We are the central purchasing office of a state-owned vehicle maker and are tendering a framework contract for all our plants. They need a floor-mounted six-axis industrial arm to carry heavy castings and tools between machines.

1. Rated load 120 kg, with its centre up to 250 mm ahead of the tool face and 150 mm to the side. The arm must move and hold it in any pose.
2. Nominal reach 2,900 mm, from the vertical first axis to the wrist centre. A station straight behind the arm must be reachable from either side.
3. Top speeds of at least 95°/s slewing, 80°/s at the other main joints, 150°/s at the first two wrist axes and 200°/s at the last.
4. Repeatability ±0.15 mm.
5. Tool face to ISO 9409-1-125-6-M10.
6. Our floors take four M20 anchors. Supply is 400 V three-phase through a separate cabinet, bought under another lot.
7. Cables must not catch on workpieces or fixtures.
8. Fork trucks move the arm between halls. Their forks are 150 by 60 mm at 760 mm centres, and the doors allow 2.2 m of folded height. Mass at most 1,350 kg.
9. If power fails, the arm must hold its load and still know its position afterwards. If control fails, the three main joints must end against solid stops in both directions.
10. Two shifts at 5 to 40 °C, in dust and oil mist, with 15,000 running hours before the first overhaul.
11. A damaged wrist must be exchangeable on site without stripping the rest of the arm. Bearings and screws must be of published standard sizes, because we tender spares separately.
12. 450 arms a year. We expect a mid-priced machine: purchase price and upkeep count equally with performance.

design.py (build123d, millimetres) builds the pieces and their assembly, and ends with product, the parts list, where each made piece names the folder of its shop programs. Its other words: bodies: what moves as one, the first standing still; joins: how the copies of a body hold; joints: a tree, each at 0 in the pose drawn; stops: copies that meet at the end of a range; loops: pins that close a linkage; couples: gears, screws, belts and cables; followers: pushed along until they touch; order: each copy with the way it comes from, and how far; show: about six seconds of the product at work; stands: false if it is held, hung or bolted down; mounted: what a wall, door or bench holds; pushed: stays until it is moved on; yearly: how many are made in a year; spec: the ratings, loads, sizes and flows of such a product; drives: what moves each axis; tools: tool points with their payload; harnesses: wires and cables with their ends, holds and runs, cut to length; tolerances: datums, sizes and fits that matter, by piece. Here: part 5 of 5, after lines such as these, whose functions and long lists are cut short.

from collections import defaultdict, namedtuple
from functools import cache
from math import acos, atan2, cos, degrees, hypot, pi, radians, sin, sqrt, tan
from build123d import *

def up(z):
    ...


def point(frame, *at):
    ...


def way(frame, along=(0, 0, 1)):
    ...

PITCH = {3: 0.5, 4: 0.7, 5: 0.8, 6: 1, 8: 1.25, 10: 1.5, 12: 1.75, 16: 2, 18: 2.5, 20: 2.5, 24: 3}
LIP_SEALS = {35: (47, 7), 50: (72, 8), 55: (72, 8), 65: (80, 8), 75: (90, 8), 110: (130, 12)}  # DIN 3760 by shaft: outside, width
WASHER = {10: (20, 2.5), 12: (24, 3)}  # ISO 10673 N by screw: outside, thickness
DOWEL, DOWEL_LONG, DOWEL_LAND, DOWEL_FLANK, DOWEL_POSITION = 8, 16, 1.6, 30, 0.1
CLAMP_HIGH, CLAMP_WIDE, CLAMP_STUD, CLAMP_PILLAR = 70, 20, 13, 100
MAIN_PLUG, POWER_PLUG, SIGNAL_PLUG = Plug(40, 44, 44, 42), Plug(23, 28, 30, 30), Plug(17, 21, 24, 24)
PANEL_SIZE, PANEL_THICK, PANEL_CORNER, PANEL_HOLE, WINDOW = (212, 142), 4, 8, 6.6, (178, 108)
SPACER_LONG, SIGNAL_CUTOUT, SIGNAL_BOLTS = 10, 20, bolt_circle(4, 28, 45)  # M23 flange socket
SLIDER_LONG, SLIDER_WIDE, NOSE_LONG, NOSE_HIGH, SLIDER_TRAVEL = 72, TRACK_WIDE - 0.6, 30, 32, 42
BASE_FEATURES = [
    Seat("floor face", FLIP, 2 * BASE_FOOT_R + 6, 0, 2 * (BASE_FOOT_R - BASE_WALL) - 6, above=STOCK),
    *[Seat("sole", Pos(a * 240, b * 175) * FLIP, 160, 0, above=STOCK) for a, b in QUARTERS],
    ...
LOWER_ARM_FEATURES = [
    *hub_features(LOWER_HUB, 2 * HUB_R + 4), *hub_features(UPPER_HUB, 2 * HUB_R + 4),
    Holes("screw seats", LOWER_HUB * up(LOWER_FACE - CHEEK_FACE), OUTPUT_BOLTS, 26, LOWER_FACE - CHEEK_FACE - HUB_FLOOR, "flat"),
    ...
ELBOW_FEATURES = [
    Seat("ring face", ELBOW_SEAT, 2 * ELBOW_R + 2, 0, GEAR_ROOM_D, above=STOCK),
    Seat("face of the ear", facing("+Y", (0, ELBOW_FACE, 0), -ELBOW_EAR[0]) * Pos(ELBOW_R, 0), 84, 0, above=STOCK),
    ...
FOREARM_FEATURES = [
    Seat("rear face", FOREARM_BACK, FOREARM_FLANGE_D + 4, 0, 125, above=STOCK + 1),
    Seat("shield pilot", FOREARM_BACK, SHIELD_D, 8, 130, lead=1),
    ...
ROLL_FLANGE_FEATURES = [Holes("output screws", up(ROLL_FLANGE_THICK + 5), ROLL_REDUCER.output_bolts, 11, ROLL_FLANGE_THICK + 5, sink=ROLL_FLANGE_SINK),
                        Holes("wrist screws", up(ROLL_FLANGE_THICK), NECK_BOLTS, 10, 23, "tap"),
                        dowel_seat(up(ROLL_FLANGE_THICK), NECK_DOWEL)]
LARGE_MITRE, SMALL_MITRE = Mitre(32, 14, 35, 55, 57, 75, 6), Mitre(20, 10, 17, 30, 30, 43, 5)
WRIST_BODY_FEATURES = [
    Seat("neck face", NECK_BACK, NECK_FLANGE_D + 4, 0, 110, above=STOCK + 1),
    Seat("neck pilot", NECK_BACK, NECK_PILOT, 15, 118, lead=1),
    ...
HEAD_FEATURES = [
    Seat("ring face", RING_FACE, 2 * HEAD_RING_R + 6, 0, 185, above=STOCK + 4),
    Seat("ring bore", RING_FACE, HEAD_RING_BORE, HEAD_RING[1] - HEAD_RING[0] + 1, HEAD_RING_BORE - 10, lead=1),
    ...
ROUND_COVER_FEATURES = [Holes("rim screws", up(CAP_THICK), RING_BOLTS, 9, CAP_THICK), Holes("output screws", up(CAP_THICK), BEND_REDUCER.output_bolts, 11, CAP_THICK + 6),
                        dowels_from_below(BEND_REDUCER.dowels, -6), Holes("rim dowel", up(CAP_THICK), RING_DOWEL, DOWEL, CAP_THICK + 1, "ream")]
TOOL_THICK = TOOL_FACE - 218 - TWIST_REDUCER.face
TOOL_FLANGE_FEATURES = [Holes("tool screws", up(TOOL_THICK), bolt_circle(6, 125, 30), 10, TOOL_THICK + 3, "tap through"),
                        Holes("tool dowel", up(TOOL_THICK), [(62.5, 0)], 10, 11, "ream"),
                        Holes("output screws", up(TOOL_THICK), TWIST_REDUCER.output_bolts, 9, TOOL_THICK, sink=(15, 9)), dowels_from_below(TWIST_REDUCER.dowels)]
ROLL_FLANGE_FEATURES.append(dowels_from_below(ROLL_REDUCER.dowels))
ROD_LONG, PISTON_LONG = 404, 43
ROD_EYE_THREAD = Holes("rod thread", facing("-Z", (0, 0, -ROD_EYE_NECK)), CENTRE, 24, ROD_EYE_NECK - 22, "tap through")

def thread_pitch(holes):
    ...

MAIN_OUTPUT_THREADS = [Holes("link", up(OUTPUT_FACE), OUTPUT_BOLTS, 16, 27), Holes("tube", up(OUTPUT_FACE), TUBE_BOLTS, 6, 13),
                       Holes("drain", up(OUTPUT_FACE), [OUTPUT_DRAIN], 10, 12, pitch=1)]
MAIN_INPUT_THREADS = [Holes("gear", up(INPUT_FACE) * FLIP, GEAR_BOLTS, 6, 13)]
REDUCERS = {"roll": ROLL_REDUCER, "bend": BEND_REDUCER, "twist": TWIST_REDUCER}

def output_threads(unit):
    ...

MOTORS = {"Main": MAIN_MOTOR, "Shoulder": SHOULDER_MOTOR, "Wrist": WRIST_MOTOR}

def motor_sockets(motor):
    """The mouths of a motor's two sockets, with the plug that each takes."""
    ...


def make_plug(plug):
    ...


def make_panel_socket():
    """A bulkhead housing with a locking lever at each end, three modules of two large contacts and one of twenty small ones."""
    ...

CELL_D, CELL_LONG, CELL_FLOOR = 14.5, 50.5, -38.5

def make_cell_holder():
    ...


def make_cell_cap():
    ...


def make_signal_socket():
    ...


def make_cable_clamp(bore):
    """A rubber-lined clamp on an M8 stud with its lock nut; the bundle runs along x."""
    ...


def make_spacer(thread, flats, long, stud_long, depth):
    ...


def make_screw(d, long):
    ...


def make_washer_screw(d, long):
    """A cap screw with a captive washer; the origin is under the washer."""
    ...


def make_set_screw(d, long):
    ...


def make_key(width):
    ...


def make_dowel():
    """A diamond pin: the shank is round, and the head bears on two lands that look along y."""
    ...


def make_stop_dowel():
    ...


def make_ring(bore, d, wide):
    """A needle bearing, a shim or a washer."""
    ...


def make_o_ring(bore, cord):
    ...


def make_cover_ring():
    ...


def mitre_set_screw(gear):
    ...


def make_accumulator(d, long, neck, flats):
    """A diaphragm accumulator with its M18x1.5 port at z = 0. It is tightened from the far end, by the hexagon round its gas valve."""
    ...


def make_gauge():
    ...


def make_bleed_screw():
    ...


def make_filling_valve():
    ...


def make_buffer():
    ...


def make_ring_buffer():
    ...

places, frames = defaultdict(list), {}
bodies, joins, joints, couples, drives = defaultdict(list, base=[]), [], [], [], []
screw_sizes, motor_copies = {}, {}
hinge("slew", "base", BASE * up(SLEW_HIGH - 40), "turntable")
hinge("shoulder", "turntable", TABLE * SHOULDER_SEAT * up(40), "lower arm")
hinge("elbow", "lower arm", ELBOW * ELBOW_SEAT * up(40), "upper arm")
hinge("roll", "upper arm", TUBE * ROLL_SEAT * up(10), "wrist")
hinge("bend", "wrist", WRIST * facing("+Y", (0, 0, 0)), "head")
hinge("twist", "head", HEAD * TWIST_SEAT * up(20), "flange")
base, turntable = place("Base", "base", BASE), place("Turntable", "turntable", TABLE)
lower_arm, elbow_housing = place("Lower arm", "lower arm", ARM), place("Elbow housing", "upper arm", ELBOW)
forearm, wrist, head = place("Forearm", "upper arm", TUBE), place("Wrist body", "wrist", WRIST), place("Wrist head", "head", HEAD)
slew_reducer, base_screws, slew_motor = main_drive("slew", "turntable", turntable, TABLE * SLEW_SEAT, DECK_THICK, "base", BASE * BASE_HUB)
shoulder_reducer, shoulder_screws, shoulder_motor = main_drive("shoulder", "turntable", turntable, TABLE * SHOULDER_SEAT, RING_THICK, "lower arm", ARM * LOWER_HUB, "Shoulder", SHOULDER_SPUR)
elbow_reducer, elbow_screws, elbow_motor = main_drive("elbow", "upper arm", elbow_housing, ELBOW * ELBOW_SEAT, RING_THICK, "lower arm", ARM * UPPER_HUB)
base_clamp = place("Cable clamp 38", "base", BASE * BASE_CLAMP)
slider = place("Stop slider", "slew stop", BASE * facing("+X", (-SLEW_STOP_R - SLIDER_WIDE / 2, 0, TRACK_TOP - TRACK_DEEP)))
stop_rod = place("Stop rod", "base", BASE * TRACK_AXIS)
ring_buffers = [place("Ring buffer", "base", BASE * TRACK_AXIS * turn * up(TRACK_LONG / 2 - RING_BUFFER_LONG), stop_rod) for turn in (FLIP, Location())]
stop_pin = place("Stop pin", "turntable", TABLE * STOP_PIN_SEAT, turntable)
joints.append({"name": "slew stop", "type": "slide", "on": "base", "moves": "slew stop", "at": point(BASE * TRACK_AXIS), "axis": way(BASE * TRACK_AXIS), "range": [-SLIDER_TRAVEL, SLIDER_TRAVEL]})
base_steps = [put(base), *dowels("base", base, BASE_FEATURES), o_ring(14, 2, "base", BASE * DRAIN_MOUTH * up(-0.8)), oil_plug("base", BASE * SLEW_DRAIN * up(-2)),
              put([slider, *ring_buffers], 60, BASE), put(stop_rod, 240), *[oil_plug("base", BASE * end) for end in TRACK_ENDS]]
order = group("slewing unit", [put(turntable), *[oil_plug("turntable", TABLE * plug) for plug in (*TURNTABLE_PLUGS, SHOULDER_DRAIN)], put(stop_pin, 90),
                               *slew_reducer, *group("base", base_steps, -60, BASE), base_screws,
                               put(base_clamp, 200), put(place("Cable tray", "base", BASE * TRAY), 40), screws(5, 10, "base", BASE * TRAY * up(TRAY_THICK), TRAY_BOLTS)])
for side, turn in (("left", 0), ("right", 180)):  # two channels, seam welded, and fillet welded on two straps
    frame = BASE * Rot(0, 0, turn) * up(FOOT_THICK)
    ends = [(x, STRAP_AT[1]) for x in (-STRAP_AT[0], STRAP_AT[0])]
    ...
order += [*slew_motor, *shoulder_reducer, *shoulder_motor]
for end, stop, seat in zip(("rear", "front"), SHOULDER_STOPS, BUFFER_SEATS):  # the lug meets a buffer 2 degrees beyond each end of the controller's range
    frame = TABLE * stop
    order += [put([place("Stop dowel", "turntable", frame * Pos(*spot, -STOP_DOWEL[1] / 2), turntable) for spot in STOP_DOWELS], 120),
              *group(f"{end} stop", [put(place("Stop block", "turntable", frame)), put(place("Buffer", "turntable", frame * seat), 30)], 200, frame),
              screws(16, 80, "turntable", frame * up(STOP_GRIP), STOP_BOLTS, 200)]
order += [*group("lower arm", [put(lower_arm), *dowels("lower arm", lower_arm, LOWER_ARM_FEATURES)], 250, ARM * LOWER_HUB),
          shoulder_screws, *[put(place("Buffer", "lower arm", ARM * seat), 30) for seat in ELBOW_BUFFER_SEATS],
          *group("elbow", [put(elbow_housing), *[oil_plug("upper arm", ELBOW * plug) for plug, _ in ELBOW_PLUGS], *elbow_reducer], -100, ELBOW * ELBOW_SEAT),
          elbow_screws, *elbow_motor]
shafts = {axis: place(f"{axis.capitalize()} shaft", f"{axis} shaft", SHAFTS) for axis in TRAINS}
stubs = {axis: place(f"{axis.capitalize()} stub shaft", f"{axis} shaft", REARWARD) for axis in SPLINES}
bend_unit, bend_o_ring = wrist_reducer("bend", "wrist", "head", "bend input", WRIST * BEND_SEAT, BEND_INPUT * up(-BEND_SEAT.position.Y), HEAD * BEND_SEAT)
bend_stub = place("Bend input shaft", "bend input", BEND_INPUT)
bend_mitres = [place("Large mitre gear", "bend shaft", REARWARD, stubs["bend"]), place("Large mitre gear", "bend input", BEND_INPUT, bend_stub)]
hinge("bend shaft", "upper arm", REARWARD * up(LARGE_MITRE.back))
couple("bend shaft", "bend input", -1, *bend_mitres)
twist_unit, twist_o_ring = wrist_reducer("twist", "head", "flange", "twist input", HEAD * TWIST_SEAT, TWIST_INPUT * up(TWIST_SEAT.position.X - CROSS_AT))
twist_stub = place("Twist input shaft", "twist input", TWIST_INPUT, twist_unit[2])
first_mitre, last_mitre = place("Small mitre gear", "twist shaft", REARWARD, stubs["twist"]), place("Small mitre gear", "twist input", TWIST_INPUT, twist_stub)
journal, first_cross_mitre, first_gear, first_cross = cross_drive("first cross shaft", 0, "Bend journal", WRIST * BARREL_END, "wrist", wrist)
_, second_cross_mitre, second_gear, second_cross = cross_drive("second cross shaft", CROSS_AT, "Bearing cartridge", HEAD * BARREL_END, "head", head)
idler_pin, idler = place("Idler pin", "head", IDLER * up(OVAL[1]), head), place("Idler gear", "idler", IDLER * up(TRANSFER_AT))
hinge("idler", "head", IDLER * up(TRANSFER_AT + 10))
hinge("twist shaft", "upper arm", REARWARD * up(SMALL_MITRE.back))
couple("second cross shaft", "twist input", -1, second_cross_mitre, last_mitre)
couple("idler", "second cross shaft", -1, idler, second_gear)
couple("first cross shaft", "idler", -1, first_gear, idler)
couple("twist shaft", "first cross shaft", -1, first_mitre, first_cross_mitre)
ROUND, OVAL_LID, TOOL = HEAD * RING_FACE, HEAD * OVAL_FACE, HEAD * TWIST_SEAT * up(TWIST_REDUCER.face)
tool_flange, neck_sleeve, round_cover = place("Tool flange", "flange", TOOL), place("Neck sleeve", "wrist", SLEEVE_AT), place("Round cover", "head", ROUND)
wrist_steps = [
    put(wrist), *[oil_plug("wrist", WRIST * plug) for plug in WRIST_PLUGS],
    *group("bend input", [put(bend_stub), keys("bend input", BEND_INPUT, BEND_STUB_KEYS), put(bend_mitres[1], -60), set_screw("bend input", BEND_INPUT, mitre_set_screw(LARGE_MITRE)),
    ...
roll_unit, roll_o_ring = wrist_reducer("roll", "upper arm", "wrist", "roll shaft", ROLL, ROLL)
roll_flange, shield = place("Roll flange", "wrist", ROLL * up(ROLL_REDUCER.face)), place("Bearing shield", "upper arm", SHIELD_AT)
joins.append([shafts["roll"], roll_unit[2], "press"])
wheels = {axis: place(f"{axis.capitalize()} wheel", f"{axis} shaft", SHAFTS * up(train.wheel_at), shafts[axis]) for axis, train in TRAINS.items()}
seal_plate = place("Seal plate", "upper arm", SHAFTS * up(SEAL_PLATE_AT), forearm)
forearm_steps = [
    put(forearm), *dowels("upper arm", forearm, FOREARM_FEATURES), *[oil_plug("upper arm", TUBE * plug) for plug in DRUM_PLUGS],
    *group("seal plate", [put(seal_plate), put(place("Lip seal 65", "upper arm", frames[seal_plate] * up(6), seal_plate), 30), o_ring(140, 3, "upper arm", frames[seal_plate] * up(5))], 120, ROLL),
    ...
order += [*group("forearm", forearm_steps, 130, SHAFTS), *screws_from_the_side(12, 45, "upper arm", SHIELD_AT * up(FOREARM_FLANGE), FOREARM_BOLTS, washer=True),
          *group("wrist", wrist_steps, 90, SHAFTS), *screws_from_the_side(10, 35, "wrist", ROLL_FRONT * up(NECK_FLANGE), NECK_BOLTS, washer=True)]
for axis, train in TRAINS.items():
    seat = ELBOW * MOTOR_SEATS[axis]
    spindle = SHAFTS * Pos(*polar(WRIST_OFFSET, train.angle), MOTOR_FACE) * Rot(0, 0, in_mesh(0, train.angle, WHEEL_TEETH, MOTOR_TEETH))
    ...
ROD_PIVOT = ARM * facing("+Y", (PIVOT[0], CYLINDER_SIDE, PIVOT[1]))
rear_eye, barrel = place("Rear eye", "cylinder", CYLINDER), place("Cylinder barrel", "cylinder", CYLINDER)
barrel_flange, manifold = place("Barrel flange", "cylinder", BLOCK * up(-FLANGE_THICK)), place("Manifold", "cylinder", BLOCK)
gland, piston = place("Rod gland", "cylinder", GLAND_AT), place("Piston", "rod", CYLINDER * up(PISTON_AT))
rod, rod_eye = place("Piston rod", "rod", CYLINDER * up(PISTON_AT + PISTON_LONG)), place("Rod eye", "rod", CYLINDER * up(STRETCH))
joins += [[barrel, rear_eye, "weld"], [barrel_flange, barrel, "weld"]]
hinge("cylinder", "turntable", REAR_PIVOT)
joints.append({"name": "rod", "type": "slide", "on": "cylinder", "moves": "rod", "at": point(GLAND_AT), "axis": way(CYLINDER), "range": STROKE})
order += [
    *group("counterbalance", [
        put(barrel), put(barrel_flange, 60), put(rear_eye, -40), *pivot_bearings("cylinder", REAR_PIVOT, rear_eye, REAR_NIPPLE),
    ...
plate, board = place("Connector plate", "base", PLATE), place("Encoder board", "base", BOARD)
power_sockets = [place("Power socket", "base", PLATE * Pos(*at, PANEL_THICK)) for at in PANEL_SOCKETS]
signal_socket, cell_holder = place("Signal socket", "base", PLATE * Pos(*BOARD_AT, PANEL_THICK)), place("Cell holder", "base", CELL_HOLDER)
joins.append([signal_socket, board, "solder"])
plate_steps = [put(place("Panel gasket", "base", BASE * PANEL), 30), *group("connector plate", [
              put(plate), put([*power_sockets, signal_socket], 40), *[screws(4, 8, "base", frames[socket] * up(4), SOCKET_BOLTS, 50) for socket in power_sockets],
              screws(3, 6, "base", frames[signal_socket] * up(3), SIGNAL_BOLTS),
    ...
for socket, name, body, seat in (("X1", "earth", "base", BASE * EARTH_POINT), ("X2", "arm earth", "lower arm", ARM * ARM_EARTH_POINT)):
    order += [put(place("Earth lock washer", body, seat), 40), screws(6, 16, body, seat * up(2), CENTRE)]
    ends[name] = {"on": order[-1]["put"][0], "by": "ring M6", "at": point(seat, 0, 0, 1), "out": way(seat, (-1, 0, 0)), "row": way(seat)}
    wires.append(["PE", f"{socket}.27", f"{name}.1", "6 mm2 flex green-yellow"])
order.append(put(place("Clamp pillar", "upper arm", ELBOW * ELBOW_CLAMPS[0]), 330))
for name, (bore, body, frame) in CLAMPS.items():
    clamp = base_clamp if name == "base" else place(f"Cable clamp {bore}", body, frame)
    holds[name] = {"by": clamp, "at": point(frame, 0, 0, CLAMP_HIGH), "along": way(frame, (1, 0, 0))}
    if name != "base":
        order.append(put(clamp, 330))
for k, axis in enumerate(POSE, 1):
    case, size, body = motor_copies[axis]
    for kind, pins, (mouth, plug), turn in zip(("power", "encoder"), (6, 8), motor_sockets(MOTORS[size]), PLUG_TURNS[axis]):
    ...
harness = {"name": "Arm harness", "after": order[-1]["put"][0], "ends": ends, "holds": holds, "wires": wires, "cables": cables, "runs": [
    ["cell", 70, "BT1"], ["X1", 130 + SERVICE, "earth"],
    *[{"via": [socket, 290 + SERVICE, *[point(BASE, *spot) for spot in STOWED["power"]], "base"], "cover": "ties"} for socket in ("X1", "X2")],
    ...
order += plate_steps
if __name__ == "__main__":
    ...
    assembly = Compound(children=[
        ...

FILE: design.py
        *[at * make_o_ring(155, 3) for at in places["O-ring 155x3"]],  # O-ring 155x3
        *[at * make_o_ring(145, 3) for at in places["O-ring 145x3"]],  # O-ring 145x3
        *[at * make_o_ring(140, 3) for at in places["O-ring 140x3"]],  # O-ring 140x3
        *[at * make_o_ring(135, 3) for at in places["O-ring 135x3"]],  # O-ring 135x3
        *[at * make_o_ring(110, 2) for at in places["O-ring 110x2"]],  # O-ring 110x2
        *[at * make_o_ring(109, 3) for at in places["O-ring 109x3"]],  # O-ring 109x3
        *[at * make_o_ring(85, 3) for at in places["O-ring 85x3"]],  # O-ring 85x3
        *[at * make_o_ring(80, 2) for at in places["O-ring 80x2"]],  # O-ring 80x2
        *[at * make_o_ring(71, 2) for at in places["O-ring 71x2"]],  # O-ring 71x2
        *[at * make_o_ring(60, 3) for at in places["O-ring 60x3"]],  # O-ring 60x3
        *[at * make_o_ring(45, 3) for at in places["O-ring 45x3"]],  # O-ring 45x3
        *[at * make_o_ring(22, 2.5) for at in places["O-ring 22x2.5"]],  # O-ring 22x2.5
        *[at * make_o_ring(14, 2) for at in places["O-ring 14x2"]],  # O-ring 14x2
        *[at * make_cover_ring() for at in places["Cover O-ring"]],  # Cover O-ring
        *[at * make_key(5) for at in places["Key 5"]],  # Key 5
        *[at * make_key(6) for at in places["Key 6"]],  # Key 6
        *[at * make_dowel() for at in places["Dowel"]],  # Dowel
        *[at * make_stop_dowel() for at in places["Stop dowel"]],  # Stop dowel
        *[at * make_set_screw(10, 8) for at in places["Oil plug"]],  # Oil plug
        *[at * make_set_screw(5, 6) for at in places["Set screw M5x6"]],  # Set screw M5x6
        *[at * make_set_screw(5, 10) for at in places["Set screw M5x10"]],  # Set screw M5x10
        *[at * make_set_screw(10, 20) for at in places["Set screw M10x20"]],  # Set screw M10x20
        *[at * make_ring(6.4, 11, 1) for at in places["Earth lock washer"]],  # Earth lock washer
        *[at * make_buffer() for at in places["Buffer"]],  # Buffer
        *[at * make_ring_buffer() for at in places["Ring buffer"]],  # Ring buffer
        *[at * make_accumulator(140, 180, 26, 24) for at in places["Large accumulator"]],  # Large accumulator
        *[at * make_accumulator(60, 62, 26, 24) for at in places["Small accumulator"]],  # Small accumulator
        *[at * make_gauge() for at in places["Pressure gauge"]],  # Pressure gauge
        *[at * make_filling_valve() for at in places["Filling valve"]],  # Filling valve
        *[at * make_bleed_screw() for at in places["Bleed screw"]],  # Bleed screw
        *[at * make_set_screw(16, 10) for at in places["Gallery plug"]],  # Gallery plug
        *[at * make_panel_socket() for at in places["Power socket"]],  # Power socket
        *[at * make_signal_socket() for at in places["Signal socket"]],  # Signal socket
        *[at * make_spacer(3, 5.5, SPACER_LONG, PANEL_THICK, 7) for at in places["Board spacer"]],  # Board spacer
        *[at * make_spacer(8, 17, CLAMP_PILLAR, CLAMP_STUD, CLAMP_STUD + 3) for at in places["Clamp pillar"]],  # Clamp pillar
        *[at * make_cell_holder() for at in places["Cell holder"]],  # Cell holder
        *[at * make_cell_cap() for at in places["Cell cap"]],  # Cell cap
        *[at * make_ring(0, CELL_D, CELL_LONG) for at in places["Cell"]],  # Cell
        *[at * make_plug(MAIN_PLUG) for at in places["Main power plug"]],  # Main power plug
        *[at * make_plug(POWER_PLUG) for at in places["Power plug"]],  # Power plug
        *[at * make_plug(SIGNAL_PLUG) for at in places["Encoder plug"]],  # Encoder plug
        *[at * make_cable_clamp(38) for at in places["Cable clamp 38"]],  # Cable clamp 38
        *[at * make_cable_clamp(34) for at in places["Cable clamp 34"]],  # Cable clamp 34
        *[at * make_cable_clamp(29) for at in places["Cable clamp 29"]],  # Cable clamp 29
        *[at * make_screw(3, 6) for at in places["Screw M3x6"]],  # Screw M3x6
        *[at * make_screw(4, 8) for at in places["Screw M4x8"]],  # Screw M4x8
        *[at * make_screw(4, 20) for at in places["Screw M4x20"]],  # Screw M4x20
        *[at * make_screw(5, 10) for at in places["Screw M5x10"]],  # Screw M5x10
        *[at * make_screw(5, 35) for at in places["Screw M5x35"]],  # Screw M5x35
        *[at * make_screw(6, 16) for at in places["Screw M6x16"]],  # Screw M6x16
        *[at * make_screw(6, 25) for at in places["Screw M6x25"]],  # Screw M6x25
        *[at * make_screw(6, 35) for at in places["Screw M6x35"]],  # Screw M6x35
        *[at * make_screw(8, 22) for at in places["Screw M8x22"]],  # Screw M8x22
        *[at * make_screw(8, 25) for at in places["Screw M8x25"]],  # Screw M8x25
        *[at * make_screw(8, 30) for at in places["Screw M8x30"]],  # Screw M8x30
        *[at * make_screw(8, 130) for at in places["Screw M8x130"]],  # Screw M8x130
        *[at * make_screw(10, 100) for at in places["Screw M10x100"]],  # Screw M10x100
        *[at * make_screw(12, 40) for at in places["Screw M12x40"]],  # Screw M12x40
        *[at * make_screw(12, 70) for at in places["Screw M12x70"]],  # Screw M12x70
        *[at * make_screw(16, 50) for at in places["Screw M16x50"]],  # Screw M16x50
        *[at * make_screw(16, 80) for at in places["Screw M16x80"]],  # Screw M16x80
        *[at * make_screw(20, 55) for at in places["Screw M20x55"]],  # Screw M20x55
        *[at * make_washer_screw(10, 35) for at in places["Washer screw M10x35"]],  # Washer screw M10x35
        *[at * make_washer_screw(10, 40) for at in places["Washer screw M10x40"]],  # Washer screw M10x40
        *[at * make_washer_screw(12, 45) for at in places["Washer screw M12x45"]],  # Washer screw M12x45
    ])


# ================================================================ product
IRON, CAST_ALLOY, BAR_ALLOY, MILD, WELDABLE = "ductile iron", "aluminium A356", "aluminium 6061-T6", "mild steel S235", "structural steel S355"
GEAR_STEEL, SHAFT_STEEL = "case-hardening steel 16MnCr5", "alloy steel 42CrMo4"
SILVER, BLACK, RAW, DARK_STEEL = "#b4b5b8 paint", "#19191b paint", "#38332d paint", "#66635d paint"
MADE = [
    (IRON, BLACK, ["Base", "Rod gland"]),
    (IRON, SILVER, ["Turntable", "Lower arm"]),
    (CAST_ALLOY, SILVER, ["Elbow housing", "Forearm", "Wrist body", "Wrist head"]),  # T6 from the foundry; the shop has no step for that treatment
    (BAR_ALLOY, SILVER, ["Motor adapter", "Roll flange", "Round cover", "Oval cover"]),
    (BAR_ALLOY, "aluminium", ["Bearing shield", "Neck sleeve", "Seal plate", "Slew spacer", "Twist spacer"]),
    (BAR_ALLOY, "dark grey anodised aluminium", ["Cable tube"]),
    (MILD, RAW, ["Pocket half"]),
    (WELDABLE, RAW, ["Pocket strap"]),
    (MILD, BLACK, ["Connector plate"]),
    ("galvanised steel DX51D", "zinc steel", ["Cable tray"]),
    ("rubber NBR", "black rubber", ["Panel gasket"]),
    ("FR4", "green plastic", ["Encoder board"]),
    (GEAR_STEEL, "steel", ["Centre gear", "Shoulder centre gear", "Pinion shaft", "Slew pinion shaft", "Shoulder pinion shaft"]),
    (GEAR_STEEL, "steel", ["Roll wheel", "Bend wheel", "Twist wheel", "Roll pinion", "Bend pinion", "Twist pinion", "Transfer gear", "Idler gear"]),
    (SHAFT_STEEL, "steel", ["Roll shaft", "Bend shaft", "Twist shaft", "Cross shaft", "Bend input shaft", "Twist input shaft", "Idler pin", "Bearing cartridge", "Tool flange", "Rear pin"]),
    (SHAFT_STEEL, "steel", ["Bend stub shaft", "Twist stub shaft", "Bend coupling", "Twist coupling", "Bend journal"]),
    (SHAFT_STEEL, "blackened steel", ["Stop pin", "Stop slider"]),
    (MILD, "blackened steel", ["Stop rod"]),
    (SHAFT_STEEL, "chrome", ["Piston rod"]),
    (SHAFT_STEEL, "zinc steel", ["Front pin"]),
    (WELDABLE, "zinc steel", ["Stop block", "Rear cap", "Eye cover"]),
    (WELDABLE, BLACK, ["Rear eye", "Cylinder barrel", "Barrel flange", "Manifold", "Rod eye"]),
    (IRON, "steel", ["Piston"]),
]


def threads(*patterns):
    return [{"male": False, "d": holes.d, "pitch": thread_pitch(holes), "from": point(holes.at, *spot, 0), "to": point(holes.at, *spot, -holes.depth)}
            for holes in patterns for spot in holes.spots]


def stud(d, long, frame=Location(), pitch=None, male=True):
    return {"male": male, "d": d, "pitch": pitch or PITCH[d], "from": point(frame), "to": point(frame, 0, 0, -long)}


def bought(name, finish, grams, material="steel", **more):
    return {"bought": name, "finish": finish, "material": material, "grams": grams, **more}


MAIN_REDUCER = "hollow cycloidal reducer, 430 flange, 35:1, 4900 Nm rated, 12250 Nm peak, with seals and output bearings for 20 kNm of tilt (39 in a stop)"
WRIST_REDUCERS = {"roll": ("hollow cycloidal reducer, size 200, 63:1, 890 Nm rated, with output bearing, seals round and inside the output, and a ground neck on the input hub", 11500, 4500, 1320),
                  "bend": ("cycloidal reducer, 200 flange, 63:1, 900 Nm rated, with output bearing and seals", 7500, 5500, 600),
                  "twist": ("cycloidal reducer, 180 flange, 47:1, 620 Nm rated, with output bearing and seals", 4800, 3700, 400)}
MOTOR_TYPES = {"Main": ("AC servo motor 400 V 5.5 kW 35 Nm 21 A, 1500 rpm rated and 3000 at most, 180 flange, with 24 V brake of 72 Nm and multi-turn absolute encoder", 22000, 8000),
               "Shoulder": ("AC servo motor 400 V 4.4 kW 28 Nm 16.5 A, 1500 rpm rated and 3000 at most, 180 flange, with 24 V brake of 43 Nm and multi-turn absolute encoder", 17500, 6000),
               "Wrist": ("AC servo motor 400 V 2 kW 9.5 Nm 5.5 A, 2000 rpm rated and 3000 at most, 130 flange, oil-tight with shaft seal, "
                         "with 24 V brake of 19 Nm and multi-turn absolute encoder", 8000, 2800)}
CELL_HOLDER_TYPE = "sealed panel holder for one AA cell, M20x1, with screw cap, contact spring and leads"

pieces = {name: {"folder": name.lower().replace(" ", "_"), "material": material, "finish": finish} for material, finish, names in MADE for name in names}
pieces["Piston rod"]["threads"] = [stud(24, 28, up(-6)), stud(24, 28, up(ROD_LONG + 34))]
pieces["Piston"]["threads"] = [stud(24, PISTON_LONG, up(PISTON_LONG), male=False)]

pieces["Rod eye"]["threads"] = [stud(24, 45, ROD_EYE_THREAD.at, male=False)]
pieces |= {
    "Main reducer case": bought(MAIN_REDUCER, DARK_STEEL, 24000),
    "Main reducer output": bought(MAIN_REDUCER, DARK_STEEL, 51000, threads=threads(*MAIN_OUTPUT_THREADS)),
    "Main reducer input": bought(MAIN_REDUCER, "steel", 5000, threads=threads(*MAIN_INPUT_THREADS)),
    "Large mitre gear": bought("hardened mitre gear, module 2.5, 32 teeth, finished to bore 35 with keyway, hub 55 and M5 hole", "steel", 750,
                               threads=threads(mitre_set_screw(LARGE_MITRE))),
    "Small mitre gear": bought("hardened mitre gear, module 2.5, 20 teeth, finished to bore 17 with keyway, hub 30 and M5 hole", "steel", 160,
                               threads=threads(mitre_set_screw(SMALL_MITRE))),
    "Needle bearing 17": bought("drawn cup needle bearing HK1712", "steel", 12),
    "Needle bearing 35": bought("drawn cup needle bearing HK3512", "steel", 27),
    "Needle bearing 45": bought("needle roller bearing NK 45/20", "steel", 92),
    "Rod seal": bought("polyurethane rod lip seal 30x40x8 with back-up ring, 400 bar", "black rubber", 5, "TPU"),
    "Rod wiper": bought("metal-cased wiper lip seal 30x40x5", "black rubber", 4, "TPU"),
    "Rod bush": bought("PTFE-lined plain bush ISO 3547 30x34x30", "bronze", 44),
    "Piston seal": bought("polyurethane piston lip seal 56x46x9 with back-up ring, 400 bar", "black rubber", 8, "TPU"),
    "Guide ring": bought("split guide band ISO 10766 4x1.55 for a 56 bore, PTFE with bronze", "brown plastic", 3, "PTFE", flexible=True),
    "Pivot seal": bought("lip seal G 45x55x4", "black rubber", 5, "rubber NBR"),
    "Grease nipple": bought("grease nipple DIN 71412 A M6", "zinc steel", 3, threads=[stud(6, 5)]),
    "Circlip 17": bought("circlip DIN 471 17x1", "blackened steel", 0.8, "spring steel", flexible=True),
    "Circlip 40": bought("circlip DIN 472 40x1.75", "blackened steel", 4.7, "spring steel", flexible=True),
    "Circlip 50": bought("circlip DIN 471 50x2", "blackened steel", 10, "spring steel", flexible=True),
    "Thrust washer 17": bought("PTFE-faced thrust washer 17x28x1", "bronze", 3),
    "Thrust washer 35": bought("PTFE-faced thrust washer 35x52x0.5", "bronze", 4),
    "Thrust washer 45": bought("PTFE-faced thrust washer 45x65x1", "bronze", 12),
    "Neck shim": bought("shim ring 110x130x1, picked from a set in steps of 0.1", "steel", 29),
    "Shim 15": bought("shim ring 15x18x1", "steel", 0.6),
    "Shim": bought("shim ring 17x22x1", "steel", 1),
    "Key 5": bought("parallel key DIN 6885 A 5x5x18", "steel", 3),
    "Key 6": bought("parallel key DIN 6885 A 6x6x18", "steel", 5),
    "Dowel": bought(f"hardened diamond locating pin {DOWEL} x {DOWEL_LONG}, shank p6, head f7", "steel", 6),
    "Stop dowel": bought("hardened locating pin 16 x 32, shank p6, head e7", "steel", 50),
    "Oil plug": bought("taper screw plug DIN 906 M10x1, sealant coated", "blackened steel", 4, threads=[stud(10, 8, pitch=1)]),
    "Set screw M5x6": {"bought": "ISO4026 M5x6"},
    "Set screw M5x10": {"bought": "ISO4026 M5x10"},
    "Set screw M10x20": {"bought": "ISO4026 M10x20"},
    "Gallery plug": bought("taper screw plug DIN 906 M16x1.5, sealant coated", "blackened steel", 12, threads=[stud(16, 10, pitch=1.5)]),
    "Bleed screw": bought("bleed screw M10x1 with captive face seal, 400 bar", "zinc steel", 18, threads=[stud(10, 8, pitch=1)]),
    "Ring buffer": bought("polyurethane ring buffer 30x8x14, 95 Shore A", "black rubber", 11, "TPU"),
    "Tube seal 17": bought("lip seal G 17x23x3", "black rubber", 1, "rubber NBR"),
    "Tube seal 35": bought("lip seal G 35x42x4", "black rubber", 3, "rubber NBR"),
    "Cover O-ring": bought("O-ring 175x3, laid oval", "black rubber", 5, "rubber NBR"),
    "Earth lock washer": bought("serrated lock washer DIN 6798 A 6.4", "zinc steel", 0.4),
    "Buffer": bought("polyurethane stop buffer 76x40x40, 95 Shore A, on a plate with M8 stud", "black rubber", 170, "TPU", threads=[stud(8, 10)]),
    "Large accumulator": bought("diaphragm accumulator 1.4 l, 330 bar, M18x1.5 stud with captive face seal", BLACK, 6800, threads=[stud(18, 11, pitch=1.5)]),
    "Small accumulator": bought("diaphragm accumulator 0.075 l, 330 bar, M18x1.5 stud with captive face seal", BLACK, 700, threads=[stud(18, 11, pitch=1.5)]),
    "Pressure gauge": bought("pressure gauge 63 mm, 400 bar, rear port M10x1 with captive face seal", "stainless steel", 200, threads=[stud(10, 10, pitch=1)]),
    "Power socket": bought("heavy-duty bulkhead housing size 16B with levers, seal and screen clamps; 6 contacts of 70 A, 20 of 16 A and earth, 500 V, coded", BLACK, 380, "aluminium"),
    "Cell holder": bought(CELL_HOLDER_TYPE, "black plastic", 12, "PA6", threads=[stud(20, 8, pitch=1), stud(20, 7, up(CELL_FLOOR + CELL_LONG - 2), 1)]),
    "Cell cap": bought("screw cap of the AA cell holder, M20x1, with seal", "black plastic", 4, "PA6", threads=[stud(20, 9, pitch=1, male=False)]),
    "Cell": bought("primary cell ER14505 (AA), 3.6 V", "blue plastic", 18),
    "Main power plug": bought("M40 angled power plug, 6 pins, 630 V 75 A, with screen clamp", "black plastic", 380, "zinc", threads=[stud(MAIN_PLUG.thread, 10, pitch=1, male=False)]),
    "Signal socket": bought("M23 flange socket, 17 solder pins", "zinc steel", 50, "brass"),
    "Board spacer": bought("hex spacer M3x10, male and female", "brass", 2, "brass", threads=[stud(3, PANEL_THICK), stud(3, 7, up(SPACER_LONG), male=False)]),
    "Clamp pillar": bought("hex spacer M8x100, male and female", "zinc steel", 195, threads=[stud(8, CLAMP_STUD), stud(8, CLAMP_STUD + 3, up(CLAMP_PILLAR), male=False)]),
    "Power plug": bought("M23 angled power plug, 6 pins, 630 V 28 A, with screen clamp", "black plastic", 130, "zinc", threads=[stud(POWER_PLUG.thread, 10, pitch=1, male=False)]),
    "Encoder plug": bought("M17 angled signal plug, 8 pins, screened", "black plastic", 60, "zinc", threads=[stud(SIGNAL_PLUG.thread, 10, pitch=1, male=False)]),
    "Filling valve": bought("filling valve M16x1.5 with captive face seal and 330 bar rupture disc", "zinc steel", 70, threads=[stud(16, 12, pitch=1.5)])}
for axis, (name, *grams) in WRIST_REDUCERS.items():
    pieces[f"{axis.capitalize()} reducer case"] = bought(name, DARK_STEEL, grams[0])
    pieces[f"{axis.capitalize()} reducer output"] = bought(name, "steel", grams[1], threads=threads(output_threads(REDUCERS[axis])))
    pieces[f"{axis.capitalize()} reducer input"] = bought(name, "steel", grams[2])
for size, (name, *grams) in MOTOR_TYPES.items():
    pieces[f"{size} motor"] = bought(name, BLACK, grams[0], threads=[stud(plug.thread, 12, mouth, 1) for mouth, plug in motor_sockets(MOTORS[size])])
    pieces[f"{size} rotor"] = bought(name, "steel", grams[1])
for ring, share in (("inner", 0.4), ("outer", 0.6)):
    pieces[f"Bearing 6902 {ring}"] = {"bought": "BEARING 6902"}
    pieces[f"Bearing NJ203 {ring}"] = bought("cylindrical roller bearing NJ 203 C3, 17x40x12, 17.6 kN", "steel", 70 * share)
    pieces[f"Bearing 3203 {ring}"] = bought("double-row angular contact ball bearing 3203, 17x40x17.5, 14.3 kN", "steel", 95 * share)
    pieces |= {f"Bearing {number} {ring}": bought(f"deep groove ball bearing {number}{seals}", "steel", grams * share)
               for number, seals, grams in (("61910", "-2RS, greased for life", 130), ("6010", "-2RS, greased for life", 260), ("6011", "", 390), ("6206", "", 200))}
pieces |= {f"Lip seal {d}": bought(f"radial shaft lip seal DIN 3760 {d}x{outside}x{wide}", "black rubber", round(d * wide / 15), "rubber NBR") for d, (outside, wide) in LIP_SEALS.items()}
pieces |= {name: bought(f"rubber-lined {name.lower()} mm on M8 stud", "zinc steel", 80, threads=[stud(8, CLAMP_STUD)]) for name in places if name.startswith("Cable clamp")}
pieces |= {name: {"bought": name.replace("O-ring", "ORING")} for name in places if name.startswith("O-ring")}
for name, (d, long, washer) in sorted(screw_sizes.items()):
    if washer:
        pieces[name] = bought(f"socket cap screw with captive washer ISO 10644 M{d}x{long}", "zinc steel", round(d * d * long / 100), threads=[stud(d, long - WASHER[d][1])])
    else:
        pieces[name] = {"bought": f"ISO4762 M{d}x{long}", "finish": "zinc steel"}


def dowel_tolerances(features):
    """The holes for the diamond pins are reamed from a zero on their pilot."""
    return {"features": [{"at": point(holes.at, *spot, -holes.depth / 2), "d": DOWEL, "size": "H7", "position": DOWEL_POSITION}
                         for holes in features if "dowel" in holes.name and holes.d == DOWEL for spot in holes.spots]}


DOWELLED = {"Base": BASE_FEATURES, "Lower arm": LOWER_ARM_FEATURES, "Elbow housing": ELBOW_FEATURES, "Forearm": FOREARM_FEATURES, "Roll flange": ROLL_FLANGE_FEATURES,
            "Wrist body": WRIST_BODY_FEATURES, "Wrist head": HEAD_FEATURES, "Round cover": ROUND_COVER_FEATURES, "Tool flange": TOOL_FLANGE_FEATURES}

product = {
    "name": "Six-axis industrial arm, 120 kg, 2900 mm",
    "yearly": 450,
    "pieces": pieces,
    "bodies": bodies,
    "joins": joins,
    "joints": joints,
    "couples": couples,
    "followers": [{"joint": "slew stop", "between": [slider, stop_pin], "pushed": True}],
    "stops": [{"joint": "slew stop", "at": side * SLIDER_TRAVEL, "between": [slider, buffer]} for side, buffer in zip((-1, 1), ring_buffers)],
    "loops": [{"between": ["rod", "lower arm"], "at": point(ROD_PIVOT), "axis": way(ROD_PIVOT)}],
    "drives": drives,
    "tools": [{"on": tool_flange, "at": point(TOOL, 0, 0, TOOL_THICK), "payload_kg": 120}],
    "harnesses": [harness],
    "order": order,
    "tolerances": {name: dowel_tolerances(features) for name, features in DOWELLED.items()},
    "stands": False,
    "mounted": [base],
    "show": [
        {"move": {"shoulder": 35, "elbow": -65, "bend": -15}, "seconds": 1.2},
        {"move": {"shoulder": 80, "elbow": -85, "bend": -33, "twist": 90}, "seconds": 1},
        {"move": {"slew": 100, "shoulder": 40, "elbow": -95, "roll": 90, "bend": -130, "twist": 180}, "seconds": 1.6},
        {"move": {"slew": 140, "shoulder": 75, "elbow": -80, "roll": 0, "bend": -33, "twist": 0}, "seconds": 1.2},
        {"move": {"slew": 0, "shoulder": 0, "elbow": 0, "bend": 0}, "seconds": 1.8}],
    "spec": {"grams": 1135000,
             "volts": 400, "mates": [[tool_flange, "PCD 125"]]},
}
